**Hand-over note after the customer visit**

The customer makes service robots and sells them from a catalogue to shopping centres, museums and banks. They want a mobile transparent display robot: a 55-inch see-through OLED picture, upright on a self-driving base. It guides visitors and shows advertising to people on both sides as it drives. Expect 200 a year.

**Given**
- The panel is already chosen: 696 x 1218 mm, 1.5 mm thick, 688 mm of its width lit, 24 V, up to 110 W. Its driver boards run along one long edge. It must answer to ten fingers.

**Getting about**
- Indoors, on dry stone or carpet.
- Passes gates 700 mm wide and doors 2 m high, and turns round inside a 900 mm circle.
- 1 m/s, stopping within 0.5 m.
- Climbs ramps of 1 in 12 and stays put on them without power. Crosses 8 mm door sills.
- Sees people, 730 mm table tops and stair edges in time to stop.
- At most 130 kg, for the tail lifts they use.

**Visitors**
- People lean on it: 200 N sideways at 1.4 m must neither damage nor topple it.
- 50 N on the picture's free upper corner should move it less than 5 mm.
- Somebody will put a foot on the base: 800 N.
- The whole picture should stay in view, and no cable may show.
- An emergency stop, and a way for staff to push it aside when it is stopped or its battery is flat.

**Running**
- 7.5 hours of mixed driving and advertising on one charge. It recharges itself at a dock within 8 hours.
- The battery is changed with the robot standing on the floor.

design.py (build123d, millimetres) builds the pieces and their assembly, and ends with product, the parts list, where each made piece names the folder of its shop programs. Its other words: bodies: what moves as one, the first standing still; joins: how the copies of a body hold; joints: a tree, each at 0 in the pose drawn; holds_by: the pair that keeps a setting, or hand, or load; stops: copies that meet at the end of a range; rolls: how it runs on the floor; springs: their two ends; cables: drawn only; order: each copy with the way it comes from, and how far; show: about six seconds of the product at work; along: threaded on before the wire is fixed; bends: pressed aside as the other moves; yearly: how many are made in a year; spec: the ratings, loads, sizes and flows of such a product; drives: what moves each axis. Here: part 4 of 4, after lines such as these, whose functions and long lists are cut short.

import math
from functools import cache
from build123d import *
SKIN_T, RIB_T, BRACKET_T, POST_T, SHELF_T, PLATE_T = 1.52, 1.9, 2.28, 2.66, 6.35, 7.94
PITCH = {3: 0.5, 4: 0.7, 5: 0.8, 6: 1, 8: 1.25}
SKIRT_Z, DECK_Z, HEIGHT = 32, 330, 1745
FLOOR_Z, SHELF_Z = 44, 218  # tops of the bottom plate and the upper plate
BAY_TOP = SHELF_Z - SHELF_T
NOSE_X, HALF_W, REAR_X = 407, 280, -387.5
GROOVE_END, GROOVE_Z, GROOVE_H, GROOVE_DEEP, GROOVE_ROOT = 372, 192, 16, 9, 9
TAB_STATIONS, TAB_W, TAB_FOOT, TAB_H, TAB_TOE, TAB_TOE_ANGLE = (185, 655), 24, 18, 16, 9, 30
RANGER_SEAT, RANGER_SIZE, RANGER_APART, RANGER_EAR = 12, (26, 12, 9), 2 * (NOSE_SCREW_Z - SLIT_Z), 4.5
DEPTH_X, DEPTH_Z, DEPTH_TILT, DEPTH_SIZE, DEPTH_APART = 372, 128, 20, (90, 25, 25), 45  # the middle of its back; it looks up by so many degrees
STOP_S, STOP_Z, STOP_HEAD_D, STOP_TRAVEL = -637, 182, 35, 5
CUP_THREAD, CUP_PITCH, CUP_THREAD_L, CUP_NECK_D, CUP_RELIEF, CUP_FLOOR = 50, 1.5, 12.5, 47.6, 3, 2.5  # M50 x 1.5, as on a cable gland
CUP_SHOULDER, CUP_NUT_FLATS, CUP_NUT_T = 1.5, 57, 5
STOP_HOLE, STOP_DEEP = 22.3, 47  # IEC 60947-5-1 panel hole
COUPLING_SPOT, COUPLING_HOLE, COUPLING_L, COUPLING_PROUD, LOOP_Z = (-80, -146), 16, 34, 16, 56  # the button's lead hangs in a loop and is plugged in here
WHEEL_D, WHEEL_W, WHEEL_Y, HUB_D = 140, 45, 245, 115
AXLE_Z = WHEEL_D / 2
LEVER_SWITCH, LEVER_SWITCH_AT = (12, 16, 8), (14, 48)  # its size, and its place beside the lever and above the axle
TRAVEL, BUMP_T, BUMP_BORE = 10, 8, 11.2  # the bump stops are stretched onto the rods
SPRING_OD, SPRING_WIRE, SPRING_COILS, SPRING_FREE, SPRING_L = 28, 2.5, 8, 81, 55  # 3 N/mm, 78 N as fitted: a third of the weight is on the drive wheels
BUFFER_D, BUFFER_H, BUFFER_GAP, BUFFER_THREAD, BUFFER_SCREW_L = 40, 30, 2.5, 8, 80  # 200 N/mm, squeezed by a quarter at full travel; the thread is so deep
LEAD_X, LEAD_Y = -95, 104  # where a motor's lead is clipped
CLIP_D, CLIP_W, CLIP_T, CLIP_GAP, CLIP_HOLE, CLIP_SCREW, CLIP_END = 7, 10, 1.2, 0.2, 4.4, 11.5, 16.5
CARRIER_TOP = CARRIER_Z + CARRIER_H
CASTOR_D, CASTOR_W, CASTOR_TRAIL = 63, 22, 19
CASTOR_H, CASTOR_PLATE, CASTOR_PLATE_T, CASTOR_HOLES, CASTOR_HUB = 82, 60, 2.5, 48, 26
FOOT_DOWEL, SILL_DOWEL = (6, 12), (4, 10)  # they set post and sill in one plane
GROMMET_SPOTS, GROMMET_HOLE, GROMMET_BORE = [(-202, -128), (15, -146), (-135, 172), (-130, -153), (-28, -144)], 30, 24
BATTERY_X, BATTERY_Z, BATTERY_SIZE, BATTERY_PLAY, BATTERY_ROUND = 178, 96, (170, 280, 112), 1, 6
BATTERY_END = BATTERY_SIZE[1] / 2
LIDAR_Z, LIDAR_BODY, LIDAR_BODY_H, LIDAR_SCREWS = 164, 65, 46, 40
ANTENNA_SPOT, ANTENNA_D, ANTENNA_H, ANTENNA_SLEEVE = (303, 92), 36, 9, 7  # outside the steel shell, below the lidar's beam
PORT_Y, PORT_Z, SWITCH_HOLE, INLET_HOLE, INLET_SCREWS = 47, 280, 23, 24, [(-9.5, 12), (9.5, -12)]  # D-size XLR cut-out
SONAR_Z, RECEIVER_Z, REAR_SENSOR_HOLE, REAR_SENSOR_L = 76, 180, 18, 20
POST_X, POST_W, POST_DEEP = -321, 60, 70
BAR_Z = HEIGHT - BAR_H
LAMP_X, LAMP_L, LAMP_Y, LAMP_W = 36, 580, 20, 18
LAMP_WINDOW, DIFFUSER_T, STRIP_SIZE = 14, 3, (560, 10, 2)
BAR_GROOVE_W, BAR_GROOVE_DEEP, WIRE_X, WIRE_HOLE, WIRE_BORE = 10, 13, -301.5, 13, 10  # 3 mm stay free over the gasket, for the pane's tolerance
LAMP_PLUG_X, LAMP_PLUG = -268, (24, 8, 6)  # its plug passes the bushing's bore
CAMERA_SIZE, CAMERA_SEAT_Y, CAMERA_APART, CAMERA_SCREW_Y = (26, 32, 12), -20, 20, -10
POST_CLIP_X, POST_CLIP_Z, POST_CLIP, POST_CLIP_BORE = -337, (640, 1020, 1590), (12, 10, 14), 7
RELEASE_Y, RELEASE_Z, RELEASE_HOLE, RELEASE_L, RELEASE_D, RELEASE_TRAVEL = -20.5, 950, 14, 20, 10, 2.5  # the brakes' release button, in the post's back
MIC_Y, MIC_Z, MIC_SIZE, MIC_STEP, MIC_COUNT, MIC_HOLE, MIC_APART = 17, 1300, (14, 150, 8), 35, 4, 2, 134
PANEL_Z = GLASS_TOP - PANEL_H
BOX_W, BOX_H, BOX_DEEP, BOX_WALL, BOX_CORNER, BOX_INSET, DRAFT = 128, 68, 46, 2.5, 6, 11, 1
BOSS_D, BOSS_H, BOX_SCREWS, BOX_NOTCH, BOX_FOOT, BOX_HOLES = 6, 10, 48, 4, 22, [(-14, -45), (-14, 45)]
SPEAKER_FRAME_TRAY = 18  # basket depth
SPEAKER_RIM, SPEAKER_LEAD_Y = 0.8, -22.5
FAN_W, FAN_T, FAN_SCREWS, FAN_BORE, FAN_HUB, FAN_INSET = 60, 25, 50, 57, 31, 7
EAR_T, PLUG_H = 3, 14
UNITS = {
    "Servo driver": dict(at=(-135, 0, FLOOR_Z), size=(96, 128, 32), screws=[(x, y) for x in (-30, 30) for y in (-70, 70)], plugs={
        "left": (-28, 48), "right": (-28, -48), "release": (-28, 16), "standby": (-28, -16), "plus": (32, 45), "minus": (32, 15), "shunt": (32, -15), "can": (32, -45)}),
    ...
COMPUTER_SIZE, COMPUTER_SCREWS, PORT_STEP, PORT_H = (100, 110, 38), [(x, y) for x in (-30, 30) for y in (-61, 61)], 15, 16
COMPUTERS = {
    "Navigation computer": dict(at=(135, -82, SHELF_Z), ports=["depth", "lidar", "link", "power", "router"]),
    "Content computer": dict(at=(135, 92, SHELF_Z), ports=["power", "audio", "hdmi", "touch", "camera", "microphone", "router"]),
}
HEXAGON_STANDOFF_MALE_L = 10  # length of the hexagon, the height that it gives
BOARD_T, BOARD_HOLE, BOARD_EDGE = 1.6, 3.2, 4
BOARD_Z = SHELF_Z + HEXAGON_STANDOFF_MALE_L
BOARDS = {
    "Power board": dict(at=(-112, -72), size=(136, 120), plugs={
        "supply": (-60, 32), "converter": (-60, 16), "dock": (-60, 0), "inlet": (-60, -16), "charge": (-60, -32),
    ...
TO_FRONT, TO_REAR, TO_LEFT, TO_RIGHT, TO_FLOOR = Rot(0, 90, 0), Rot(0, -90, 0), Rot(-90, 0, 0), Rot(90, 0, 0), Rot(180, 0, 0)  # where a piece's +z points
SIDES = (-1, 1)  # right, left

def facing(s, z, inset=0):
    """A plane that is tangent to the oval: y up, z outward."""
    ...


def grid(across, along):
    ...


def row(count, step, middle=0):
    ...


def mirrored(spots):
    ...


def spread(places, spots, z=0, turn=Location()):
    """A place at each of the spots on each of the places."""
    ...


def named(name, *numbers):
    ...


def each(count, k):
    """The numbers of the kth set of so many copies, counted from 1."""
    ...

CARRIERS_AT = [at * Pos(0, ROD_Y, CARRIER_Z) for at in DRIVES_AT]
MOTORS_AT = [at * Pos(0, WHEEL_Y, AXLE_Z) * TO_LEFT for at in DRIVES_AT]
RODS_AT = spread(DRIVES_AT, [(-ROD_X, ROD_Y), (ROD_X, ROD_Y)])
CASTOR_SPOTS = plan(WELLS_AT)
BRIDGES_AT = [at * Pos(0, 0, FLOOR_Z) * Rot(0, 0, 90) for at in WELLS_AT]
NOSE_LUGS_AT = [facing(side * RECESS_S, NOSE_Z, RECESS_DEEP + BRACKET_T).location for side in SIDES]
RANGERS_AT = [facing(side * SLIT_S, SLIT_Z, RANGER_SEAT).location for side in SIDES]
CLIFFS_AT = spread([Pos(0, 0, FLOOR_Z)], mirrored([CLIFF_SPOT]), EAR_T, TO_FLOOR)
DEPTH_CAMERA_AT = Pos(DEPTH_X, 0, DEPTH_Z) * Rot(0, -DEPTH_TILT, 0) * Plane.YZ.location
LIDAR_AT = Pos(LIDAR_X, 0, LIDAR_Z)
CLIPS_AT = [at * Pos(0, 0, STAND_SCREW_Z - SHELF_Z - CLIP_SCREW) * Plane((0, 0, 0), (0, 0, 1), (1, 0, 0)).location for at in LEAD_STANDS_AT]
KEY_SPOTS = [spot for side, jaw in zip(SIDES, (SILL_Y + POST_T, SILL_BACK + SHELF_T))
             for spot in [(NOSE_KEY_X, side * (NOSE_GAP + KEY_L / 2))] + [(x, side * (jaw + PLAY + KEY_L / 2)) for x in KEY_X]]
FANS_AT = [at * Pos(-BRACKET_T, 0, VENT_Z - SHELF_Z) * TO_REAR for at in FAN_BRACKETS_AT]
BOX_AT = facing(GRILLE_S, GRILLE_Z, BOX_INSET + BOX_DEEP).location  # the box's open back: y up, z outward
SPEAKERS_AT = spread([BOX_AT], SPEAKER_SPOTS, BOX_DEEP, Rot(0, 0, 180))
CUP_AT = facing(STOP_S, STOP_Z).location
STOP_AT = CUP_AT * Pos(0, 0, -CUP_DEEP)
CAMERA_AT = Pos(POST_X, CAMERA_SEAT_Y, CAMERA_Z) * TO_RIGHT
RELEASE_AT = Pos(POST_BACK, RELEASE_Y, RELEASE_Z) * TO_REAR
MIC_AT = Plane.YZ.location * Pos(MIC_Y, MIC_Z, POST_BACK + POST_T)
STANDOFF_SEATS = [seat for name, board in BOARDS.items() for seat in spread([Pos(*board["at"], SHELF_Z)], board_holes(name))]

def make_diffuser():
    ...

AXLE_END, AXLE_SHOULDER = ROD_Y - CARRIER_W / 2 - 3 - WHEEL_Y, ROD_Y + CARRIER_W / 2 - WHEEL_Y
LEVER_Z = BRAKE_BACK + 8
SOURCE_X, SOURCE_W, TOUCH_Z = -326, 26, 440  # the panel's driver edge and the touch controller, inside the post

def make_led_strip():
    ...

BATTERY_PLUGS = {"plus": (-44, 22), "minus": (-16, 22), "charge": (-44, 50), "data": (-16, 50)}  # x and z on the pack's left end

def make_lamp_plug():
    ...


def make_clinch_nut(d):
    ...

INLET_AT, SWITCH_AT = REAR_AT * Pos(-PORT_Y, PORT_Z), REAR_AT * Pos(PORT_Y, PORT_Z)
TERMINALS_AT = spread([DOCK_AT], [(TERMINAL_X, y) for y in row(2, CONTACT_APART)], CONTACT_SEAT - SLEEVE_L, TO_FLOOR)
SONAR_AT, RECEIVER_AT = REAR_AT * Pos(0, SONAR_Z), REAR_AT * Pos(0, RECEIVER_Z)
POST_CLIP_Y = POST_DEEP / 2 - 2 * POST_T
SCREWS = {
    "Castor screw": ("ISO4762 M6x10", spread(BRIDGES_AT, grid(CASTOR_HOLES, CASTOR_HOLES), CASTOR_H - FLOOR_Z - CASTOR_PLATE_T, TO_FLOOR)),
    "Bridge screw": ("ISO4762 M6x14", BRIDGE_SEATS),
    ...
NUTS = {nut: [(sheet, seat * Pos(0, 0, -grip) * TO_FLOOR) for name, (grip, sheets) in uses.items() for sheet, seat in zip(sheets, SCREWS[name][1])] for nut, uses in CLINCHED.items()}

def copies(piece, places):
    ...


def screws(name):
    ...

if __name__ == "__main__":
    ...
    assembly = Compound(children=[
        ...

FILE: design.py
        *copies(make_diffuser(), spread([Pos(0, 0, BAR_Z)], mirrored([(LAMP_X, LAMP_Y)]))),  # Diffuser
        *copies(make_led_strip(), spread([Pos(0, 0, HEIGHT - POST_T)], mirrored([(LAMP_X, LAMP_Y)]))),  # LED strip
        *copies(make_lamp_plug(), spread([Pos(0, 0, HEIGHT - POST_T)], mirrored([(LAMP_PLUG_X, LAMP_Y)]))),  # Lamp plug

        *screws("Castor screw"),  # Castor screw
        *screws("Bridge screw"),  # Bridge screw
        *screws("Socket screw"),  # Socket screw
        *screws("Pillar screw"),  # Pillar screw
        *screws("Cap screw"),  # Cap screw
        *screws("Battery screw"),  # Battery screw
        *screws("Lower bay screw"),  # Lower bay screw
        *screws("Upper bay screw"),  # Upper bay screw
        *screws("Clip screw"),  # Clip screw
        *screws("Hanger screw"),  # Hanger screw
        *screws("Lidar screw"),  # Lidar screw
        *screws("Depth camera screw"),  # Depth camera screw
        *screws("Post bolt"),  # Post bolt
        *screws("Camera screw"),  # Camera screw
        *screws("Sensor screw"),  # Sensor screw
        *screws("Board screw"),  # Board screw
        *screws("Fan screw"),  # Fan screw
        *screws("Speaker screw"),  # Speaker screw
        *screws("Box screw"),  # Box screw
        *screws("Roof screw"),  # Roof screw
        *screws("Sill foot screw"),  # Sill foot screw
        *screws("Sill screw"),  # Sill screw
        *screws("Clamp screw"),  # Clamp screw
        *screws("Contact screw"),  # Contact screw
        *screws("Terminal screw"),  # Terminal screw
        *screws("Block screw"),  # Block screw
        *screws("Inlet screw"),  # Inlet screw
        *screws("Rear panel screw"),  # Rear panel screw
        *screws("Deck screw"),  # Deck screw
        *screws("Post cover screw"),  # Post cover screw
        *screws("Bar screw"),  # Bar screw
        *screws("Lid screw"),  # Lid screw
        *screws("Shell screw"),  # Shell screw
        *screws("Flange screw"),  # Flange screw
        *screws("Ranger screw"),  # Ranger screw
        *screws("Nose screw"),  # Nose screw
        *copies(make_clinch_nut(4), [at for _, at in NUTS["Clinch nut"]]),  # Clinch nut
        *copies(make_clinch_nut(3), [at for _, at in NUTS["Small clinch nut"]]),  # Small clinch nut
    ])


# ---------------------------------------------------------------- cables

def route(d, start, *steps, finish="black rubber", rides=None):
    """A cable from start. A step is a height to rise or fall to, an (x, y) to reach at the same height, or a point; corners are rounded to 4 d.
    rides: the body that carries its first two bends."""
    corners = [Vector(start)]
    for step in steps:
        last = corners[-1]
        corners.append(Vector(last.X, last.Y, step) if isinstance(step, (int, float)) else Vector(*step, last.Z) if len(tuple(step)) == 2 else Vector(step))
    ways = [(b - a).normalized() for a, b in zip(corners, corners[1:])]
    points = [(corners[0], ways[0])]
    for corner, a, b in zip(corners[1:], ways, ways[1:]):
        back = max(4 * d * math.tan(math.radians(a.get_angle(b)) / 2), d)
        points += [(corner - a * back, a), (corner + b * back, b)]
    points.append((corners[-1], ways[-1]))
    through = [[rides if rides and k < 5 else "frame", [round(v, 2) for v in p], [round(v, 4) for v in way]] for k, (p, way) in enumerate(points)]
    return {"d": d, "finish": finish, "through": through}


def twin(start, *steps, apart):
    """A red and a black lead side by side; apart is the way from one to the other."""
    leads = [route(1.4, start, *steps, finish=finish) for finish in ("red plastic", "black plastic")]
    for lead, side in zip(leads, SIDES):
        for station in lead["through"]:
            station[1] = [round(v + side * shift / 2, 2) for v, shift in zip(station[1], apart)]
    return leads


def plug(name, key):
    """Where a lead leaves its plug on a cased unit or a board."""
    if name in UNITS:
        return Vector(UNITS[name]["at"]) + Vector(*UNITS[name]["plugs"][key], UNITS[name]["size"][2] + PLUG_H)
    return Vector(*BOARDS[name]["at"], BOARD_Z) + Vector(*BOARDS[name]["plugs"][key], BOARD_T if name in ("Power board", "Motion board") else PLUG_H)


def onto(name, key, pole=0):
    """The steps to a point over a plug, and down into it; pole is 1 or -1 for a single lead."""
    end = plug(name, key)
    return (end.X, end.Y + 2 * pole), end.Z

def port(name, key):
    """The steps to a point before a computer's port, down to it, and in."""
    (x, y, z), ports = COMPUTERS[name]["at"], COMPUTERS[name]["ports"]
    x, y = x - COMPUTER_SIZE[0] / 2 - PLUG_H, row(len(ports), PORT_STEP, y)[ports.index(key)]
    return (x - 24, y), z + PORT_H, (x, y)


def via(grommet, place=None):
    """One of seven places round the bore of a grommet, or its middle."""
    (x, y), r, a = GROMMET_SPOTS[grommet], 0 if place is None else GROMMET_BORE / 3, (place or 0) * 2 * math.pi / 7
    return x + r * math.cos(a), y + r * math.sin(a)


def point(at, *spot):
    return (at * Pos(*spot)).position


def battery(key, out, aside=0):
    """Where a lead leaves its plug on the battery, and the step that takes it straight out to y = out."""
    x, z = BATTERY_PLUGS[key]
    return (BATTERY_X + x + aside, BATTERY_END + PLUG_H, BATTERY_Z + z), (BATTERY_X + x + aside, out)


def under_cradle(y, z):
    """The steps of a lead from the nose: down to z, back under the battery's cradle, and to where it rises behind it."""
    return z, (RISER_X, y)


RED, BLUE, GREY, AMBER = "red plastic", "blue plastic", "grey plastic", "#d08a20 plastic"
POWER, MOTION, NAVIGATION, CONTENT = "Power board", "Motion board", "Navigation computer", "Content computer"
FUSE_LANE, RISER_X = UNITS["Main fuse"]["at"][0], 68  # between the fuse block's two rows of plugs, and behind the cradle
CORE_D = 2.6  # 1.25 mm2, the most that a JST VH contact takes
LAMP_LEAD_Z, POST_LEAD_Y = HEIGHT - POST_T - LAMP_PLUG[2] / 2, POST_CLIP_Y - POST_CLIP[1] / 2


def lamp_leads(side, *steps):
    """From the strip to its plug; from there a loop in the bar's channel, which lets the lid be lifted to the plug, and down the post."""
    y, half = side * LAMP_Y, LAMP_PLUG[0] / 2
    return [*twin((LAMP_X - STRIP_SIZE[0] / 2, y, HEIGHT - POST_T - 1.4), (LAMP_PLUG_X + half, y, LAMP_LEAD_Z), apart=(0, 1.6, 0)),
            *twin((LAMP_PLUG_X - half, y, LAMP_LEAD_Z), (-296, y + side * 6), (-338, y + side * 6), (-338, y - side * 6), (-320, y - side * 6), (WIRE_X, y), *steps, apart=(1, 1.6, 0))]


CABLES = [
    # battery, fuses, contactor, driver and motors
    route(5, *battery("plus", 184), *onto("Main fuse", "in"), finish=RED),
    route(5, plug("Main fuse", "drive"), 150, *onto("Contactor", "in"), finish=RED),
    route(5, plug("Contactor", "out"), 145, *onto("Servo driver", "plus"), finish=RED),
    route(5, *battery("minus", 204), (FUSE_LANE, 204), (FUSE_LANE, 84), (-50, 84), *onto("Servo driver", "minus")),
    route(4, plug("Servo driver", "shunt"), 112, *onto("Shunt regulator", "bus"), finish=RED),
    route(5, plug("Contactor", "precharge"), 137, *onto("Precharge fuse", "in"), finish=RED),
    route(2, plug(POWER, "precharge"), 254, via(0, 0), 180, *onto("Precharge fuse", "out"), finish=RED),
    *[route(CLIP_D, point(at, 0, 0, AXLE_END), (0, side * LEAD_Y), clip.position.Z, (LEAD_X, side * LEAD_Y), (-152, side * LEAD_Y), *onto("Servo driver", name), rides=f"{name} carrier")
      for at, clip, side, name in zip(MOTORS_AT, CLIPS_AT, SIDES, ("right", "left"))],
    # the brakes' release button and lever switches
    route(2, plug("Main fuse", "standby"), 140, (30, 150), (-60, 30, 156), *onto("Servo driver", "standby"), finish=RED),
    route(3, point(RELEASE_AT, 0, 0, -RELEASE_L - 6), (-310, RELEASE_Y), 900, (-335, -17, 820), 246, (-335, 8), (-225, 142), (-150, 142), via(2, 3), 196,
          *onto("Servo driver", "release"), finish=AMBER),
    *[route(2, point(at, LEVER_SWITCH_AT[0] + LEVER_SWITCH[0] / 2, -LEVER_SWITCH_AT[1], LEVER_Z), (side * 30, side * (WHEEL_Y + LEVER_Z)), 190, (side * 18, side * 170), *steps, lane,
            *onto(MOTION, f"{name} lever"), finish=AMBER, rides=f"{name} carrier")
      for at, side, name, steps, lane in zip(MOTORS_AT, SIDES, ("right", "left"), ([via(4, 5)], [(0, 120, 202), via(4, 3)]), (282, 304))],
    # switch and power board
    route(CORE_D, plug("Main fuse", "logic"), 165, (-186, -146), via(0, 4), PORT_Z + 4, (-320, -PORT_Y), point(SWITCH_AT, 0, 4, -25), finish=RED),
    route(CORE_D, point(SWITCH_AT, 0, -4, -25), (-320, -PORT_Y), *onto(POWER, "supply", 1), finish=RED),
    route(CORE_D, *battery("minus", 211, 5), (FUSE_LANE, 211, 124), (FUSE_LANE, 96), (-20, 70, 172), via(0, 1), 296, *onto(POWER, "supply", -1)),
    # charging
    *[route(CORE_D, point(at, -16, 0, 2.5), (point(at, 0, 0, 2.5).X, 12), (-262, 12), via(0, place), lane, *onto(POWER, "dock", pole), finish=finish)
      for at, place, lane, pole, finish in zip(TERMINALS_AT, (2, 3), (268, 262), SIDES, ("black rubber", RED))],
    route(5, point(INLET_AT, 0, 0, -21), (-290, PORT_Y), (-228, 40, 268), (-222, -28), *onto(POWER, "inlet")),
    route(2, point(INLET_AT, 0, -6, -21), (-330, PORT_Y + 2), (-270, 44, 246), (-214, 20), (-214, -26), 317, *onto(MOTION, "inhibit"), finish=AMBER),
    route(4, plug(POWER, "charge"), 272, via(0, 6), 188, (-20, -10), (56, 76, 104), (FUSE_LANE, 112), *onto("Main fuse", "charger"), finish=RED),
    route(5, *battery("charge", 184), *onto("Main fuse", "pack"), finish=RED),
    route(3, *battery("data", 196), (FUSE_LANE, 196, 130), (FUSE_LANE, 66), (56, 16, 156), via(3, 0), 246, (-40, -126), (22, -126), *onto(MOTION, "battery"), finish=GREY),
    route(2.5, plug(POWER, "sense"), 248, (-74, -56), *onto(MOTION, "sense"), finish=GREY),
    # 24 V, 12 V and 5 V
    route(4.5, plug(POWER, "converter"), 288, via(0), 110, *onto("Display converter", "in"), finish=RED),
    route(5, plug("Display converter", "out"), 180, via(2), 275, *onto("Display board", "power"), finish=RED),
    route(5, plug("Display converter", "panel"), 170, via(2, 5), 268, *onto("Timing board", "power"), finish=RED),
    route(4, plug(POWER, "navigation"), 276, *port(NAVIGATION, "power"), finish=RED),
    route(4, plug(POWER, "content"), 268, (-40, 30), *port(CONTENT, "power"), finish=RED),
    route(2.5, plug(POWER, "motion"), 258, *onto(MOTION, "power"), finish=RED),
    route(3, plug(POWER, "amplifier"), 304, *onto("Amplifier", "power"), finish=RED),
    route(3, plug(POWER, "router"), 262, (-62, 25), (-110, 100, 276), *onto("Router", "power"), finish=RED),
    *twin(point(FANS_AT[0], FAN_W / 2, 0, FAN_T / 2), 308, *onto(POWER, "right fan"), apart=(1.5, 1.5, 0)),
    *twin(point(FANS_AT[1], FAN_W / 2, 0, FAN_T / 2), 308, (-100, 58), (-100, 24, 266), (-100, -30), *onto(POWER, "left fan"), apart=(1.5, 1.5, 0)),
    *lamp_leads(1, 1680, (POST_CLIP_X + 1.7, POST_LEAD_Y, 1620), 420, (WIRE_X, LAMP_Y, 340), 264, (-200, 24), (-165, -30), *onto(POWER, "left lamp")),
    *lamp_leads(-1, 420, (-313, -25, 340), 259, (-313, 14), (-212, 14), (-180, -34), *onto(POWER, "right lamp")),
    # stop circuit, driver link and sensors of the base
    route(4, point(STOP_AT, -5, 0, -STOP_DEEP), point(STOP_AT, -5, 0, -STOP_DEEP - 20), LOOP_Z, COUPLING_SPOT, SHELF_Z - COUPLING_L, finish=AMBER),
    route(4, (*COUPLING_SPOT, SHELF_Z + COUPLING_PROUD), 270, *onto(MOTION, "stop"), finish=AMBER),
    route(3, plug(MOTION, "coil"), 260, via(1, 4), 136, *onto("Contactor", "coil"), finish=AMBER),
    route(3, plug(MOTION, "can"), 254, via(4, 0), 140, *onto("Servo driver", "can"), finish=GREY),
    route(3, point(RANGERS_AT[0], -9, RANGER_SIZE[1] / 2, 4), 140, (290, -92), *under_cradle(-62, 70), 190, via(1, 6), 285, *onto(MOTION, "right ranger"), finish=GREY),
    route(3, point(RANGERS_AT[1], 9, RANGER_SIZE[1] / 2, 4), 140, (290, 70), *under_cradle(-2, 70), 200, via(1, 0), 274, *onto(MOTION, "left ranger"), finish=GREY),
    *[route(3, at.position, *under_cradle(y, 60), z, via(4, place), lane, *onto(MOTION, f"{name} cliff"), finish=GREY)
      for at, name, y, z, place, lane in zip(CLIFFS_AT, ("right", "left"), (-76, 10), (152, 182), (1, 2), (298, 291))],
    *[route(3, point(at, 0, 0, -REAR_SENSOR_L), (-345, 0), (-315, -10, z), (-262, -10), via(3, place), lane, *onto(MOTION, name), finish=GREY)
      for at, z, place, lane, name in ((SONAR_AT, 122, 4, 300, "sonar"), (RECEIVER_AT, 156, 2, 312, "receiver"))],
    route(3, point(LIDAR_AT, -LIDAR_BODY / 2 - PLUG_H, -12, PORT_H), (273, -12), *under_cradle(-20, 72), 168, via(1, 2), 286, *onto(POWER, "lidar"), finish=RED),
    route(4, point(LIDAR_AT, -LIDAR_BODY / 2 - PLUG_H, 12, PORT_H), (271, 12), *under_cradle(-46, 80), 156, (36, -112), via(1), 292, *port(NAVIGATION, "lidar"), finish=BLUE),
    route(4, *[point(DEPTH_CAMERA_AT, 7 - DEPTH_SIZE[0] / 2, 0, -reach) for reach in (PLUG_H, 80)], *under_cradle(-34, 64), 176, via(1, 1), 267, *port(NAVIGATION, "depth")),
    route(3, plug(MOTION, "link"), 266, *port(NAVIGATION, "link"), finish=GREY),
    # network, video and sound
    route(2.8, (*ANTENNA_SPOT, BAY_TOP - 2), *under_cradle(22, 80), 196, via(2, 2), 266, *onto("Router", "antenna")),
    route(4, plug("Router", "navigation"), 282, (-60, 45), (30, 25, 268), *port(NAVIGATION, "router"), finish=BLUE),
    route(4, plug("Router", "content"), 288, *port(CONTENT, "router"), finish=BLUE),
    route(5, plug("Display board", "hdmi"), 278, *port(CONTENT, "hdmi")),
    route(1, plug("Display board", "video"), 256, *onto("Timing board", "video"), finish=AMBER),
    route(1, plug("Timing board", "panel"), 254, (-320, 60), (-320, 13), PANEL_Z + 20, finish=AMBER),
    route(3, (-316, 5, TOUCH_Z), 288, (-316, 92), *port(CONTENT, "touch")),
    route(4, point(CAMERA_AT, 0, -CAMERA_SIZE[1] / 2, CAMERA_SIZE[2] / 2), 264, (-326, 50), (POST_X, 107, 293), *port(CONTENT, "camera")),
    route(3, point(MIC_AT, 0, -MIC_SIZE[1] / 2, MIC_SIZE[2] / 2), 1190, (POST_CLIP_X - 1.3, POST_LEAD_Y - 0.5, 1140), 420, (-324, 22, 340), 284, (-300, 75), (-280, 122, 298),
          *port(CONTENT, "microphone")),
    route(3, plug("Amplifier", "audio"), 260, (-232, 30), (-150, 62, 300), *port(CONTENT, "audio"), finish=GREY),
    *[lead for at, name in zip(SPEAKERS_AT, ("rear", "front")) for lead in twin(
        point(at, 0, SPEAKER_LEAD_Y, -SPEAKER_FRAME_TRAY - 1.5), point(at, 0, SPEAKER_LEAD_Y, BOX_NOTCH / 2 - BOX_DEEP), 312, *onto("Amplifier", name), apart=tuple(2.4 * Plane(at).x_dir))],
]


# ---------------------------------------------------------------- product

def made(material, finish, *names, **more):
    return {name: {"folder": name.lower().replace(" ", "_"), "material": material, "finish": finish, **more} for name in names}


def bought(name, material, finish, grams, **more):
    return {"bought": name, "material": material, "finish": finish, "grams": grams, **more}


def thread(d, first, last, male=False, pitch=None):
    return {"male": male, "d": d, "pitch": pitch or PITCH[d], "from": list(first), "to": list(last)}


def tapped(d, spots, deep):
    return [thread(d, (x, y, 0), (x, y, deep)) for x, y in spots]


def put(names, way=(0, 0, 1), travel=60):
    return {"put": [names] if isinstance(names, str) else names, "from": [round(v, 5) for v in way], "travel": travel}


def out_of(at):
    """The way that a place's z axis points."""
    return tuple(Plane(at).z_dir)


def drive_in(name, numbers=None):
    """Steps that drive these screws along their axes; all of that name, if no numbers are given."""
    size, seats = SCREWS[name]
    ways = {}
    for n in numbers or range(1, len(seats) + 1):
        ways.setdefault(tuple(round(v, 5) + 0 for v in out_of(seats[n - 1])), []).append(f"{name}-{n}")
    return [put(names, way, float(size.split("x")[-1]) + 2) for way, names in ways.items()]


def group(name, steps, way=(0, 0, 1), travel=60):
    return [{"group": name, "steps": steps}, put("@" + name, way, travel)]


def nuts_in(sheet):
    """The step that presses a sheet's self-clinching nuts into it."""
    found = [(f"{nut}-{n}", at) for nut, seats in NUTS.items() for n, (host, at) in enumerate(seats, 1) if host == sheet]
    return put([name for name, _ in found], out_of(found[0][1]), 8)


def with_nuts(sheets, way=(0, 0, 1)):
    return [step for sheet in sheets for step in group(f"{sheet} with nuts", [put(sheet), nuts_in(sheet)], way)]


UP, DOWN, FRONT, REAR, LEFT, RIGHT = (0, 0, 1), (0, 0, -1), (1, 0, 0), (-1, 0, 0), (0, 1, 0), (0, -1, 0)
WHITE, BLACK, ZINC = "#e4e5e7 paint", "#2a2b2e paint", "zinc steel"
S235, DC01, ALLOY = "mild steel S235", "steel DC01", "aluminium 6061-T6"
HUB_MOTOR = ("hub servo motor 5.5 inch, direct drive, 36 V 150 W, 5 N m, with 1024-line encoder, "
             "spring-applied 36 V 12 W brake of 8 N m with hand release and release switch, bearings and tyre")
CASTOR = "swivel castor, top plate 60 x 60, 63 x 22 polyurethane, 70 kg"
STOP_BUTTON = "emergency stop button 22 mm, 35 mm head, twist release, 2 NC"
RELEASE_BUTTON = "snap-in push button, hole 14, momentary, normally open, 2 A 48 V DC"
LIDAR = "2D lidar 905 nm, 270 deg, 25 m, 12 V 3 W, Ethernet"
FAN = "axial fan 60 x 60 x 25 with brushless motor, 12 V 1.8 W, 38 m3/h"
SPEAKER = "full-range loudspeaker 52 x 52 x 32, 8 ohm, 5 W"
WHEELS = (("right", 1, RIGHT), ("left", 2, LEFT))
CASTORS = ("right rear", "right front", "left rear", "left front")
RATED_TORQUE, PEAK_TORQUE, TOP_SPEED = 5, 10, 1000  # N m, N m, mm a second


def stator_parts(k):
    return [f"{name}-{k}" for name in ("Motor axle", "Motor stator", "Motor winding", "Encoder board", "Brake")] + named("Bearing inner ring", *each(2, k))


def rotor_parts(k):
    return [f"{name}-{k}" for name in ("Motor hub", "Motor rotor", "Motor side cover", "Encoder ring", "Brake disc", "Tyre")] + named("Bearing outer ring", *each(2, k))


def bushes(k):
    return named("Guide bush", *each(2, k), *each(2, k + 2))


def castor_screws(k):
    """They are fed in beside the wheel; the fork is swung aside for the key."""
    across = Plane(BRIDGES_AT[k - 1]).y_dir
    return [{"put": named("Castor screw", *each(4, k)[n::2]), "path": [[0, 0, -11], [round(v, 2) for v in across * side * 40]]} for n, side in enumerate(SIDES)]


def deck_parts(k):
    return named("Deck tab", *each(2, k)) + named("Deck key", *each(len(KEY_SPOTS) // 2, k))


def shell_steps(k, name, outward):
    """A shell half: first its welded pieces, then what is bonded and screwed to it."""
    inward, behind_groove = tuple(-v for v in outward), out_of(facing((2 * k - 3) * GROOVE_END / 2, 0).location * TO_FLOOR)
    steps = [put(f"{name.capitalize()} shell-1"), put(f"Shell rib-{k}", UP), put([f"Shell fork-{k}", f"Nose rib-{k}"], behind_groove), put(f"Cover frame-{k}", inward),
             put([*named("Shell tab", *each(len(TAB_STATIONS), k)), f"Shell ear-{2 * k - 1}"], DOWN), put(f"Shell ear-{2 * k}", inward),
             put(f"Groove liner-{k}", behind_groove), put(named("Magnet", *each(2, k)), outward)]
    if name == "right":
        front, back = out_of(CUP_AT), out_of(CUP_AT * TO_FLOOR)
        steps += [put("Stop cup-1", front), put("Cup washer-1", back), put("Cup nut-1", back), put(["Stop button body-1", "Stop button head-1"], front),
                  put("Stop button nut-1", back), put("Stop button contacts-1", back)]
    return [*group(f"{name} shell", steps, outward, 330), *drive_in("Shell screw", each(2, k)), *drive_in("Flange screw", each(3, k)), put(f"Side cover-{k}", outward)]


ORDER = [
    put("Bottom plate-1"),
    *[step for k, name in enumerate(CASTORS, 1) for step in group(f"{name} castor", [
        put(f"Castor bridge-{k}"), put([f"Castor {part}-{k}" for part in ("plate", "fork", "wheel")], DOWN), *castor_screws(k)], UP, 100)],
    *drive_in("Bridge screw"),
    *group("post socket", [put("Socket plate-1"), put("Socket web-1"), put("Socket plate-2")]), *drive_in("Socket screw"),
    put(named("Guide rod", *each(4, 1))), put(named("Rod nut", *each(4, 1)), DOWN, 25), put(named("Bump stop", *each(4, 1)), UP, 200),
    *[step for name, k, outward in WHEELS for step in group(f"{name} drive", [
        put(f"Wheel carrier-{k}"), put(bushes(k)[:2], DOWN, 20), put(bushes(k)[2:], UP, 20), put(stator_parts(k) + rotor_parts(k), outward),
        put(f"Axle cap-{k}", DOWN), *drive_in("Cap screw", each(4, k))], UP, 250)],
    put(named("Bump stop", *each(4, 2)), UP, 130), put(named("Suspension spring", *each(4, 1)), UP, 140), put(named("Spring guide", *each(4, 1)), UP, 130),
    put(named("Pillar", *each(6, 1))), *drive_in("Pillar screw", each(6, 1)),
    put("Depth camera bracket-1"), *with_nuts(named("Nose bracket", *each(4, 1)) + named("Shell stay", 1, 3) + named("Rear angle", 1, 2) + named("Deck stand", 5, 6)),
    put(["Servo driver-1", "Shunt regulator-1", "Main fuse-1", "Contactor-1", "Precharge fuse-1", "Display converter-1", *named("Range sensor", 3, 4)]), *drive_in("Lower bay screw"),
    *[put(f"Lead clip-{k}", out_of(at), 20) for k, at in enumerate(CLIPS_AT, 1)], *drive_in("Clip screw"),
    *[put(f"Range sensor-{k}", out_of(at)) for k, at in enumerate(RANGERS_AT, 1)], *drive_in("Ranger screw"),
    put("Depth camera-1", out_of(DEPTH_CAMERA_AT)), {"put": named("Depth camera screw", 1, 2), "path": [[round(-16 * v, 4) for v in out_of(DEPTH_CAMERA_AT)], [0, 0, 60]]},
    *group("upper plate", [
        put("Upper plate-1"), put(named("Foot dowel", 1, 2) + named("Sill dowel", 1, 2), UP, 15), put([*named("Grommet", *each(len(GROMMET_SPOTS), 1)), "Stop coupling-1", "Antenna-1"]),
        *[step for name, k, _ in WHEELS for step in group(f"{name} buffer screw", [put(f"Buffer screw-{k}"), put(f"Buffer nut-{k + 2}", DOWN, BUFFER_SCREW_L)], UP, BUFFER_SCREW_L)],
        put(named("Buffer nut", 1, 2), DOWN, 20), put(named("Buffer", 1, 2), DOWN, 20),
        *with_nuts([*named("Shell stay", 2, 4), "Battery cradle-1"], DOWN), *group("battery stop", [put("Battery stop-1"), put("Battery pad-1", LEFT)], DOWN),
        *group("lidar", [put("Lidar hanger-1"), put(["Lidar-1", "Lidar window-1"]), *drive_in("Lidar screw")], DOWN), *drive_in("Hanger screw")], UP, 160),
    put(named("Rod nut", *each(4, 2)), UP, 25), *drive_in("Pillar screw", each(6, 2)),
    *group("speakers", [put("Speaker box-1"), *[put([f"Speaker {part}-{k}" for part in ("frame", "magnet", "cone", "terminals")], out_of(at)) for k, at in enumerate(SPEAKERS_AT, 1)],
                        *drive_in("Speaker screw"), put("Speaker bracket-1", out_of(BOX_AT * TO_FLOOR)), *drive_in("Box screw")]),
    *[step for name, k, _ in WHEELS for step in group(f"{name} fan", [
        put(f"Fan bracket-{k}"), nuts_in(f"Fan bracket-{k}"), put([f"Fan frame-{k}", f"Fan rotor-{k}"], out_of(FANS_AT[k - 1])), *drive_in("Fan screw", each(4, k))])],
    *with_nuts(named("Deck stand", *each(4, 1)) + named("Rear angle", 3, 4)), put(["Router-1", "Navigation computer-1", "Content computer-1"]), *drive_in("Upper bay screw"),
    put(named("Standoff", *each(len(STANDOFF_SEATS), 1)), UP, 10), put([f"{name}-1" for name in BOARDS]), *drive_in("Board screw"),
    put(named("Slot post", *each(4, 1))), *group("slot roof", [put("Slot roof-1"), put("Slot baffle-1", DOWN)]), put(named("Deck prop", *each(4, 1))), *drive_in("Roof screw"),
    *group("post", [
        put("Post-1"), nuts_in("Post-1"), {"put": ["Lower post web-1", "Upper post web-1"], "path": [[0, 20, 0], [80, 0, 0]]}, put("Post foot-1", DOWN), put("Post lug-1", UP),
        put("Front post pad-1", LEFT), put([*named("Post clip", *each(len(POST_CLIP_Z), 1)), "Microphone array-1"], FRONT, 70), *drive_in("Sensor screw", (5, 6)),
        {"group": "camera", "steps": [put("Camera bracket-1"), nuts_in("Camera bracket-1"), put("Camera-1", RIGHT), *drive_in("Camera screw"),
                                      put("Camera door-1", REAR), *drive_in("Sensor screw", (1, 2))]},
        {"put": ["@camera"], "path": [[0, 11, 0], [-60, 0, 0]]}, *drive_in("Sensor screw", (3, 4)),
        put(["Release button body-1", "Release button plunger-1"], REAR)]),
    *drive_in("Post bolt"),
    *group("sill", [put("Sill-1"), put(named("Edge trim", *each(4, 1)), RIGHT, 20),
                    put("Sill bar-1", LEFT), *drive_in("Sill screw"), put("Setting strip-1"), put("Sill pad-1", LEFT)], UP, 120), *drive_in("Sill foot screw"),
    *group("rear panel", [
        put("Rear panel-1"), nuts_in("Rear panel-1"),
        *group("contacts", [put("Contact block-1"), put(named("Block insert", *each(4, 1)), REAR, 10), put(named("Dock contact", 1, 2), REAR), *drive_in("Contact screw"),
                            put(named("Contact sleeve", 1, 2), FRONT), put(named("Ring terminal", 1, 2), FRONT), put(named("Terminal washer", 1, 2), FRONT),
                            *drive_in("Terminal screw")], FRONT), *drive_in("Block screw"),
        put(["Power switch-1", "Charging socket-1", "Rear sonar-1", "Dock receiver-1"], REAR), *drive_in("Inlet screw"), put(named("Inlet nut", 1, 2), FRONT, 25)], REAR), *drive_in("Rear panel screw"),
    *group("display", [put("Protective glass-1"), put("Touch film-1", LEFT), put("OLED panel-1", LEFT), put("Splinter film-1", LEFT), put("Top gasket-1")], UP, 1450),
    *group("sill clamp", [put("Sill clamp-1"), put("Sill pad-2", RIGHT)], LEFT, 30), *drive_in("Clamp screw"),
    # the post's leads are laid and plugged into their boards before its cover goes on; the lamps are plugged in under the lid
    *group("post cover", [put("Post cover-1"), put("Post lug-2", UP), put(["Back post pad-1", "Filler pad-1"], RIGHT)], LEFT), *drive_in("Post cover screw"),
    *group("top bar", [put("Top bar-1"), put(named("Diffuser", 1, 2), DOWN), put(named("Lamp grommet", 1, 2))]), *drive_in("Bar screw"),
    *group("bar lid", [put("Bar lid-1"), put(named("LED strip", 1, 2) + named("Lamp plug", 1, 2), DOWN)]), *drive_in("Lid screw"),
    *[step for name, k, outward in WHEELS for step in group(f"{name} deck", [put(f"{name.capitalize()} deck-1"), put(deck_parts(k), DOWN)], outward, 300)], *drive_in("Deck screw"),
    # the battery is changed the same way, with the robot on the floor: left shell off, four plugs and two screws out, and it is drawn by its handle
    put("Battery-1", LEFT, 420), *drive_in("Battery screw"),
    # the stop button's lead is plugged into its coupling while the right shell still stands a hand's breadth off
    *[step for name, k, outward in WHEELS for step in shell_steps(k, name, outward)],
    *group("nose", [put("Nose panel-1"), *[put(f"Nose lug-{k}", out_of(at * TO_FLOOR)) for k, at in enumerate(NOSE_LUGS_AT, 1)]], FRONT, 80),
    *drive_in("Nose screw"),
]

product = {
    "name": "Mobile transparent display robot",
    "yearly": 200,
    "pieces": {
        **made(S235, BLACK, "Upper plate"),
        **made(S235, ZINC, "Bottom plate", "Socket plate", "Socket web", "Castor bridge", "Axle cap", "Sill", "Sill bar", "Sill clamp"),
        **made(S235, WHITE, "Post", "Lower post web", "Upper post web", "Post foot", "Post cover", "Post lug", "Camera door", "Right deck", "Left deck"),
        **made(DC01, WHITE, "Right shell", "Left shell", "Shell rib", "Shell fork", "Nose rib", "Shell tab", "Shell ear", "Side cover", "Cover frame", "Deck tab", "Deck key",
               "Rear panel", "Nose panel", "Nose lug"),
        **made(DC01, ZINC, "Battery cradle", "Battery stop", "Nose bracket", "Shell stay", "Depth camera bracket", "Deck stand", "Lidar hanger", "Rear angle", "Fan bracket",
               "Camera bracket", "Speaker bracket"),
        **made(DC01, BLACK, "Slot baffle", "Slot roof"),
        **made("free-cutting steel 11SMnPb30", ZINC, "Pillar"),
        **made("alloy steel 42CrMo4", "steel", "Guide rod"),
        **made("spring steel", "blackened steel", "Suspension spring"),
        **made(ALLOY, "aluminium", "Wheel carrier", "Slot post", "Deck prop"),
        **made(ALLOY, "aluminium", "Stop cup", threads=[thread(CUP_THREAD, (0, 0, -CUP_SHOULDER - CUP_RELIEF), (0, 0, -CUP_THREAD_L), True, CUP_PITCH)]),
        **made(ALLOY, WHITE, "Top bar"),
        **made("aluminium 5052-H32", WHITE, "Bar lid"),
        **made("brass C260", "nickel", "Dock contact"),
        **made("acetal (POM)", "white plastic", "Spring guide"),
        **made("acrylic", "#f2f8ff plastic", "Diffuser"),
        **made("ABS V0", "#e4e5e7 plastic", "Groove liner"),
        **made("ABS V0", "black plastic", "Speaker box"),
        **made("PA12", "black plastic", "Contact block"),
        **made("rubber EPDM", "black rubber", "Bump stop", "Setting strip", "Cup washer"),
        **made("rubber EPDM", "grey rubber", "Top gasket"),
        **made("foam", "grey foam", "Battery pad", "Sill pad", "Front post pad", "Back post pad", "Filler pad"),
        **made("FR4", "green", "Power board", "Motion board"),

        "Motor axle": bought(HUB_MOTOR, "steel", "steel", 150),
        "Motor stator": bought(HUB_MOTOR, "electrical steel", "dark grey steel", 520),
        "Motor winding": bought(HUB_MOTOR, "copper", "copper", 330),
        "Encoder board": bought(HUB_MOTOR, "FR4", "green plastic", 8),
        "Bearing inner ring": bought(HUB_MOTOR, "steel", "steel", 14),
        "Bearing outer ring": bought(HUB_MOTOR, "steel", "steel", 26),
        "Motor rotor": bought(HUB_MOTOR, "steel", "nickel", 230),
        "Motor hub": bought(HUB_MOTOR, "aluminium", "aluminium", 245),
        "Motor side cover": bought(HUB_MOTOR, "aluminium", "aluminium", 125),
        "Encoder ring": bought(HUB_MOTOR, "ferrite", "black ferrite", 10),
        "Brake": bought(HUB_MOTOR, "steel", "blackened steel", 820),
        "Brake disc": bought(HUB_MOTOR, "steel", "steel", 70),
        "Tyre": bought(HUB_MOTOR, "rubber", "#38393b rubber", 260),
        "Castor plate": bought(CASTOR, "zinc steel", ZINC, 100),
        "Castor fork": bought(CASTOR, "zinc steel", ZINC, 105),
        "Castor wheel": bought(CASTOR, "rubber", "#55575a rubber", 70),
        "Buffer": bought("rubber stop buffer 40 x 30, 55 Shore A, one steel plate with a tapped hole M8", "rubber", "black rubber", 65, threads=[thread(8, (0, 0, 0), (0, 0, -BUFFER_THREAD))]),
        "Guide bush": bought("flanged composite bush 12 x 14 x 12, flange 20", "mild steel strip with sintered bronze and PTFE lining", "tin-plated steel", 4.9),
        "Protective glass": bought("toughened glass 698 x 1432 x 4, edges polished", "glass", "clear", 10000),
        "Touch film": bought("capacitive touch film 55 inch, 10 points, with USB controller, 5 V 0.5 W", "PET", "clear", 550),
        "OLED panel": bought("transparent OLED panel 55 inch, 1920 x 1080, 43 % clear, 24 V 110 W", "glass", "clear", 3300),
        "Splinter film": bought("clear self-adhesive safety film for glass, 0.1 thick, cut to 664 x 1218", "PET", "clear", 110),
        "LED strip": bought("LED strip 560 x 10, cool white, 12 V 3 W", "aluminium", "white plastic", 20),
        "Battery": bought("lithium iron phosphate battery pack 38.4 V 25 Ah, in a steel case with handle and fixing ears, with BMS protection, thermistor and a charge gauge on CAN",
                          "steel", "#2f5fa8 paint", 10000),
        "Servo driver": bought("two-channel hub motor servo driver, 24 to 48 V, 15 A a channel, CAN, with a stop input, two brake outputs regulated to 36 V 1 A, "
                               "and a brake release input with a supply of its own", "aluminium", "black paint", 450),
        "Shunt regulator": bought("shunt regulator, clamps at 46 V, with 5 ohm brake resistor", "aluminium", "aluminium", 180),
        "Main fuse": bought("fuse block 58 V, with a 30 A drive fuse, a 10 A logic fuse and a 2 A brake release fuse on its bus, and a 7.5 A charge fuse apart", "PA6", "black plastic", 90),
        "Precharge fuse": bought("fuse holder 58 V, with a 2 A fuse", "PA6", "black plastic", 20),
        "Contactor": bought("DC contactor 48 V 50 A, coil 12 V 3 W, with auxiliary contact", "PA6", GREY, 220),
        "Display converter": bought("DC-DC converter 30 to 60 V in, 24 V 8 A out", "aluminium", "aluminium", 330),
        "Router": bought("wireless router, 2 Ethernet ports, 5 V 3 W", "aluminium", "black paint", 130),
        "Antenna": bought("puck antenna 2.4 and 5 GHz, 36 x 9, adhesive base, with lead and RP-SMA plug", "ABS", "black plastic", 25),
        "Navigation computer": bought("fanless computer, 8 GB, 128 GB, 12 V 15 W", "aluminium", "dark grey paint", 620),
        "Content computer": bought("fanless computer, four cores 1.92 GHz, 4 GB, 12 V 10 W", "aluminium", "dark grey paint", 600),
        "Display board": bought("display control board, HDMI to V-by-One, 24 V 4 W", "FR4", "green plastic", 110),
        "Timing board": bought("OLED timing board, 24 V 3 W", "FR4", "green plastic", 55),
        "Amplifier": bought("class D amplifier board 2 x 5 W, 12 V", "FR4", "blue plastic", 30),
        "Speaker frame": bought(SPEAKER, "zinc steel", ZINC, 67),
        "Speaker magnet": bought(SPEAKER, "hard ferrite", "black ferrite", 37),
        "Speaker cone": bought(SPEAKER, "paper", "light grey paper", 1.4, flexible=True),
        "Speaker terminals": bought(SPEAKER, "tinned brass on fibre board", "tin", 0.4),
        "Fan frame": bought(FAN, "pbt, glass-filled", "black plastic", 38),
        "Fan rotor": bought(FAN, "pbt, glass-filled", "dark grey plastic", 26),
        "Lidar": bought(LIDAR, "aluminium", "dark grey paint", 220, threads=tapped(3, grid(LIDAR_SCREWS, LIDAR_SCREWS), 8)),
        "Lidar window": bought(LIDAR, "PC", "black plastic", 70),
        "Depth camera": bought("depth camera 79 x 63 deg, USB, 5 V 2 W", "aluminium", "black paint", 90, threads=tapped(3, [(x, 0) for x in row(2, DEPTH_APART)], 8)),
        "Range sensor": bought("time-of-flight range sensor, analogue output, 5 V 0.1 W", "ABS", "black plastic", 5),
        "Rear sonar": bought("snap-in ultrasonic range sensor, keyed for a D-hole 18 x 16.5, 110 x 50 deg, 0.05 to 2 m, analogue output, 5 V 0.1 W", "ABS", "black plastic", 8),
        "Dock receiver": bought("snap-in infrared docking receiver, keyed for a D-hole 18 x 16.5, two channels, 5 V 0.05 W", "ABS", "black plastic", 6),
        "Camera": bought("4K camera module, USB, 5 V 1 W", "aluminium", "black paint", 30, threads=tapped(3, [(0, y) for y in row(2, CAMERA_APART)], 6)),
        "Microphone array": bought("four-microphone array, USB, 5 V 0.5 W", "aluminium", "black paint", 35, threads=tapped(3, [(0, y) for y in row(2, MIC_APART)], 6)),
        "Stop button body": bought(STOP_BUTTON, "pa6", "black plastic", 14, threads=[thread(22, (0, 0, -13), (0, 0, -0.5), True, 1.5)]),
        "Stop button head": bought(STOP_BUTTON, "pa6", "#a3241c plastic", 12),
        "Stop button nut": bought(STOP_BUTTON, "pa6", GREY, 4, threads=[thread(22, (0, 0, -CUP_FLOOR - 6), (0, 0, -CUP_FLOOR), False, 1.5)]),
        "Stop button contacts": bought(STOP_BUTTON, "pa6", GREY, 28),
        "Release button body": bought(RELEASE_BUTTON, "pa6", "black plastic", 4),
        "Release button plunger": bought(RELEASE_BUTTON, "pa6", GREY, 0.5),
        "Stop coupling": bought("snap-in panel connector, 4 poles, hole 16, with two latching plugs", "pa6", "black plastic", 10),
        "Lamp plug": bought("wire-to-wire connector, 2 poles, 3 A, plug and socket", "pa6", "white plastic", 1),
        "Cup nut": bought("cable gland lock nut M50 x 1.5, nickel-plated brass", "brass", "nickel", 36, threads=[thread(CUP_THREAD, (0, 0, 0), (0, 0, CUP_NUT_T), False, CUP_PITCH)]),
        "Power switch": bought("round rocker switch, hole 23, on-off, 16 A 48 V DC", "pa6", "black plastic", 9),
        "Charging socket": bought("XLR charging socket, D size, 3 poles, 48 V 16 A", "zinc", "black paint", 25),
        "Ring terminal": bought("ring terminal M4, 0.5 to 1.5 mm2", "copper", "tin", 1),
        "Grommet": bought("push-in rubber cable bushing, hole 30, bore 24, for 6 mm plate", "rubber", "black rubber", 5),
        "Lamp grommet": bought("push-in rubber cable bushing, hole 13, bore 10, for 5 mm plate", "rubber", "black rubber", 1),
        "Edge trim": bought("edge protection channel for 2.5 to 3 mm sheet, 255 long", "rubber", "black rubber", 3, flexible=True),
        "Lead clip": bought("nylon P-clip 7 mm, 10 wide, M4, black", "pa6", "black plastic", 0.7, flexible=True),
        "Post clip": bought("self-adhesive nylon cable clip, 7 mm", "pa6", "black plastic", 1.2),
        "Contact sleeve": bought("round spacer M4 x 6, bore 4.3, outside 8, nickel-plated brass", "brass", "nickel", 1.5),
        "Standoff": bought("male-female hexagon standoff M3 x 10 + 6, 5.5 across flats, brass", "brass", "brass", 2.2,
                           threads=[thread(3, (0, 0, -0.75), (0, 0, -6), True), thread(3, (0, 0, HEXAGON_STANDOFF_MALE_L), (0, 0, 4))]),
        "Magnet": {"bought": "MAGNET 10x3"},
        "Foot dowel": {"bought": "ISO2338 {}x{}".format(*FOOT_DOWEL)},
        "Sill dowel": {"bought": "ISO2338 {}x{}".format(*SILL_DOWEL)},
        "Rod nut": {"bought": "ISO7040 M8"},
        "Buffer screw": {"bought": f"ISO4017 M8x{BUFFER_SCREW_L}"},
        "Buffer nut": {"bought": "ISO4032 M8"},
        "Terminal washer": {"bought": "DIN137 M4"},
        "Inlet nut": {"bought": "ISO10511 M3"},
        "Clinch nut": {"bought": "CLINCH M4"},
        "Small clinch nut": {"bought": "CLINCH M3"},
        "Block insert": {"bought": "INSERT M3x4"},
        **{name: {"bought": size} for name, (size, _) in SCREWS.items()},
        "Nose screw": {"bought": SCREWS["Nose screw"][0], "finish": "blackened steel"},
        "Pillar screw": {"bought": SCREWS["Pillar screw"][0], "finish": "blackened steel"},
    },
    "bodies": {
        "frame": ["Bottom plate-1"],
        **{f"{name} carrier": [f"Wheel carrier-{k}", f"Axle cap-{k}", *named("Cap screw", *each(4, k)), *bushes(k), *stator_parts(k)] for name, k, _ in WHEELS},
        **{f"{name} wheel": rotor_parts(k) for name, k, _ in WHEELS},
        **{f"{name} fork": [f"Castor fork-{k}"] for k, name in enumerate(CASTORS, 1)},
        **{f"{name} roller": [f"Castor wheel-{k}"] for k, name in enumerate(CASTORS, 1)},
        **{f"{name} fan rotor": [f"Fan rotor-{k}"] for name, k, _ in WHEELS},
        "stop head": ["Stop button head-1"],
        "release plunger": ["Release button plunger-1"],
    },
    "joins": [
        # MIG fillets on plate; TIG stitches inside the thin shells and under the deck, on the ribs from below and on the forks from above; those of the nose keys are dressed flush
        *[["Socket web-1", plate, "weld"] for plate in named("Socket plate", 1, 2)],

        *[["Post-1", f"{piece}-1", "weld"] for piece in ("Lower post web", "Upper post web", "Post foot", "Post lug")],
        ["Post cover-1", "Post lug-2", "weld"], ["Slot roof-1", "Slot baffle-1", "weld"],
        *[["Nose panel-1", lug, "weld"] for lug in named("Nose lug", 1, 2)],
        *[[f"{name.capitalize()} deck-1", piece, "weld"] for name, k, _ in WHEELS for piece in deck_parts(k)],
        *[[f"{name.capitalize()} shell-1", piece, "weld"] for name, k, _ in WHEELS
          for piece in (f"Shell rib-{k}", f"Shell fork-{k}", f"Nose rib-{k}", f"Cover frame-{k}", f"Shell ear-{2 * k - 1}", *named("Shell tab", *each(len(TAB_STATIONS), k)))],
        *[[f"Cover frame-{k}", f"Shell ear-{2 * k}", "weld"] for k in (1, 2)],
        # elastic polyurethane for the liners, the diffusers and the pane's edges, optical resin in the display, adhesive backing on splinter film, pads, lamps, plugs, clips and antenna
        *[[f"{name.capitalize()} shell-1", f"Groove liner-{k}", "glue"] for name, k, _ in WHEELS],
        *[[f"Cover frame-{k}", magnet, "glue"] for k in (1, 2) for magnet in named("Magnet", *each(2, k))],
        *[[f"Side cover-{k}", magnet, "magnet"] for k in (1, 2) for magnet in named("Magnet", *each(2, k))],
        ["Protective glass-1", "Touch film-1", "glue"], ["Touch film-1", "OLED panel-1", "glue"], ["OLED panel-1", "Splinter film-1", "glue"],
        ["Setting strip-1", "Protective glass-1", "glue"], ["Protective glass-1", "Top gasket-1", "glue"],
        *[[piece, pad, "glue"] for piece, pad in (("Post-1", "Front post pad-1"), ("Post cover-1", "Back post pad-1"), ("Post cover-1", "Filler pad-1"), ("Sill-1", "Sill pad-1"),
                                                  ("Sill clamp-1", "Sill pad-2"), ("Sill bar-1", "Setting strip-1"), ("Battery stop-1", "Battery pad-1"), ("Upper plate-1", "Antenna-1"))],
        *[["Top bar-1", f"Diffuser-{k}", "glue"] for k in (1, 2)],
        *[["Bar lid-1", f"{piece}-{k}", "glue"] for piece in ("LED strip", "Lamp plug") for k in (1, 2)],
        *[["Post-1", clip, "glue"] for clip in named("Post clip", *each(len(POST_CLIP_Z), 1))],
        *[["Upper plate-1", dowel, "press"] for dowel in named("Foot dowel", 1, 2) + named("Sill dowel", 1, 2)],
        *[[f"Wheel carrier-{k}", bush, "press"] for k in (1, 2) for bush in bushes(k)],
        *[[f"Guide rod-{k}", stop, "press"] for k in each(4, 1) for stop in named("Bump stop", k, k + 4)],  # stretched on by hand
        *[[sheet, f"{nut}-{n}", "press"] for nut, seats in NUTS.items() for n, (sheet, _) in enumerate(seats, 1)],  # the sheet flows into each nut's undercut
        *[["Contact block-1", insert, "press"] for insert in named("Block insert", *each(4, 1))],  # knurled and melted in
        *[["Rear panel-1", f"{piece}-1", "snap"] for piece in ("Power switch", "Rear sonar", "Dock receiver")], ["Upper plate-1", "Stop coupling-1", "snap"],
        ["Post-1", "Release button body-1", "snap"],
    ],
    "joints": [
        *[{"name": f"{name} suspension", "type": "slide", "on": "frame", "moves": f"{name} carrier", "at": list(CARRIERS_AT[k - 1].position), "axis": UP, "range": [-TRAVEL, TRAVEL],
           "holds_by": "load"} for name, k, _ in WHEELS],  # the floor sets it: the wheel rises over a sill and sinks into a dip
        *[{"name": f"{name} drive", "type": "hinge", "on": f"{name} carrier", "moves": f"{name} wheel", "at": list(MOTORS_AT[k - 1].position), "axis": LEFT} for name, k, _ in WHEELS],
        *[{"name": f"{name} swivel", "type": "hinge", "on": "frame", "moves": f"{name} fork", "at": [x, y, CASTOR_H], "axis": UP} for name, (x, y) in zip(CASTORS, CASTOR_SPOTS)],
        *[{"name": f"{name} roll", "type": "hinge", "on": f"{name} fork", "moves": f"{name} roller", "at": [x + CASTOR_TRAIL, y, CASTOR_D / 2], "axis": LEFT} for name, (x, y) in zip(CASTORS, CASTOR_SPOTS)],
        *[{"name": f"{name} fan", "type": "hinge", "on": "frame", "moves": f"{name} fan rotor", "at": list(FANS_AT[k - 1].position), "axis": out_of(FANS_AT[k - 1])} for name, k, _ in WHEELS],
        {"name": "stop", "type": "slide", "on": "frame", "moves": "stop head", "at": list(STOP_AT.position), "axis": out_of(STOP_AT * TO_FLOOR), "range": [0, STOP_TRAVEL],
         "holds_by": ["Stop button head-1", "Stop button body-1"]},
        {"name": "release", "type": "slide", "on": "frame", "moves": "release plunger", "at": list(RELEASE_AT.position), "axis": FRONT, "range": [0, RELEASE_TRAVEL]},  # it springs back
    ],
    "stops": [{"joint": f"{name} suspension", "at": at, "between": [f"Guide bush-{2 * k + n}", f"Bump stop-{2 * k + n}"]} for name, k, _ in WHEELS for at, n in ((-TRAVEL, 0), (TRAVEL, 4))],
    "bends": [[f"Buffer-{k}", f"Wheel carrier-{k}"] for _, k, _ in WHEELS],
    "springs": [{"copy": f"Suspension spring-{n}", "from": [f"{name} carrier", list(point(RODS_AT[n - 1], 0, 0, CARRIER_TOP))], "to": ["frame", list(point(RODS_AT[n - 1], 0, 0, CARRIER_TOP + SPRING_L))]}
                for name, k, _ in WHEELS for n in each(2, k)],
    "drives": [
        *[{"joint": f"{name} drive", "by": [f"Motor stator-{k}", f"Motor rotor-{k}"], "rated": RATED_TORQUE, "peak": PEAK_TORQUE, "speed": round(math.degrees(TOP_SPEED / AXLE_Z)), "brake": True} for name, k, _ in WHEELS],
        *[{"joint": f"{name} fan", "by": [f"Fan frame-{k}", f"Fan rotor-{k}"], "rated": 0.002, "peak": 0.003, "speed": 27000, "brake": False} for name, k, _ in WHEELS],
    ],
    "rolls": {"along": FRONT, "wheels": [[f"{name} drive", f"Tyre-{k}"] for name, k, _ in WHEELS] + [[f"{name} roll", f"Castor wheel-{k}"] for k, name in enumerate(CASTORS, 1)]},
    # Rails
    #   38.4 V (30 to 43.2), battery: 30 A fuse -> contactor -> servo driver -> two hub motors (10 A peak each; phases, brake, Hall sensors and encoder share one lead);
    #     10 A fuse -> power switch -> power board; 2 A fuse -> the driver's standby plug. The battery's minus goes straight to driver and power board.
    #     A relay on the power board fills the driver's capacitors through 68 ohm before the contactor closes; that thin lead has a 2 A fuse beside the contactor.
    #     The shunt regulator, on the driver's side of the contactor, takes what the motors feed back when the pack is full or cut off (57 J a stop).
    #   36 V 1 A, twice, servo driver: the brakes' coils, 12 W each. The outputs are regulated, so a full pack or the shunt's 46 V does not reach the coils.
    #   24 V 8 A, display converter (fused on the power board): one lead to the display board, and one of 4.7 A to the timing board, which feeds the OLED panel.
    #   12 V 3 A, power board, rail A: navigation computer, lidar, motion board with the coils of contactor and relay, two fans.
    #   12 V 3 A, power board, rail B: content computer, amplifier with two speakers, two LED strips.
    #   5 V 3 A, power board: router. 5 V and 3.3 V, motion board: four range sensors, rear sonar, dock receiver, controller, gyroscope, CAN.
    #   5 V by USB: depth camera from the navigation computer; camera, microphones and touch film from the content computer.
    #   Charging, 43.2 V 5 A: dock contacts or socket -> diodes, so that both are dead when bare -> fuse on the power board -> 7.5 A fuse beside the battery -> its charge plug.
    #     The motion board reads the voltage on the dock contacts by the sense lead, and the pack's charge, current and temperature by CAN.
    #     The charger's plug links the socket's third pole to minus, which holds the contactor off: the robot cannot drive away on its cable.
    # Going forward: the depth camera sees the floor from 0.7 m on, a 730 table top until it is 0.5 m away and a 1100 counter until 0.8 m; a stop from full speed takes 0.3 m.
    #   Two range sensors look down ahead of the front castors, and stop the robot at an edge that it nears slowly or in a turn.
    # Turning on the spot: at 20 degrees a second, 0.14 m/s at the rear corners, and only where the lidar has just seen their circle free.
    # Reversing: only to dock, at 0.1 m/s and with the thrust held to 100 N. The receiver steers by the dock's beacon, and the sonar stops for anything before it.
    # Contact: the motion board reads each motor's current and encoder by CAN, and the slope from its gyroscope. When a wheel pushes 40 N harder than the move needs,
    #   or stalls or slips, for 0.1 s, the drives stop.
    # Brakes: the driver's two outputs hold them open while it may drive. With the contactor open, the switch off, a fuse blown or the
    #   pack cut off, their springs close them: 229 N at the tyres, against 95 N on a ramp of 1 in 12.
    #   While the button in the post's back is held, the standby supply opens both, whatever stop button, switch and contactor do; the motors stay dead, and 25 N push the robot.
    #   With a dead pack, the lever behind each side cover does it. The levers' switches are in series with the stop button: while one is latched,
    #   the driver is stopped, the contactor cannot close, and the motion board reports it on the screen.
    # Stop: one closed contact of the button lies on an input of the motion board, which wants a new start after the release. The other feeds the driver's
    #   stop input, which brakes (0.6 s from full speed) and then closes the brakes, and a timer without software, which drops the contactor 0.7 to 1 s later.
    #   The contactor's auxiliary contact tells the motion board that it has opened; if it has not, the drives stay off. The computers stay on.
    "cables": CABLES,
    "order": ORDER,
    "show": [
        {"light": True, "seconds": 0.5},
        {"move": {f"{name} swivel": 180 for name in CASTORS}, "seconds": 0.6},
        {"move": {"roll": 700, "right fan": 1440, "left fan": 1440}, "seconds": 2},
        {"move": {"right suspension": TRAVEL, "left suspension": TRAVEL}, "seconds": 0.3},
        {"move": {"right suspension": 0, "left suspension": 0}, "seconds": 0.3},
        {"move": {f"{name} swivel": 0 for name in CASTORS}, "seconds": 0.6},
        {"move": {"roll": 0, "right fan": 2880, "left fan": 2880}, "seconds": 2},
    ],
    # watts: the mean that gives 7.5 hours from 960 Wh; with a full white screen it is about 230. The base is open underneath, for indoor use only.
    "spec": {"size": [NOSE_X - REAR_X, 2 * HALF_W, HEIGHT], "grams": 115000, "volts": 38.4, "watts": 128, "run_hours": 7.5, "ip": 0,
             "loads": [{"on": "Post-1", "newtons": 200, "way": LEFT, "at": [POST_X, -POST_DEEP / 2, 1400]}]},  # a little more than the side push that tips it, 165 to 185 N
}
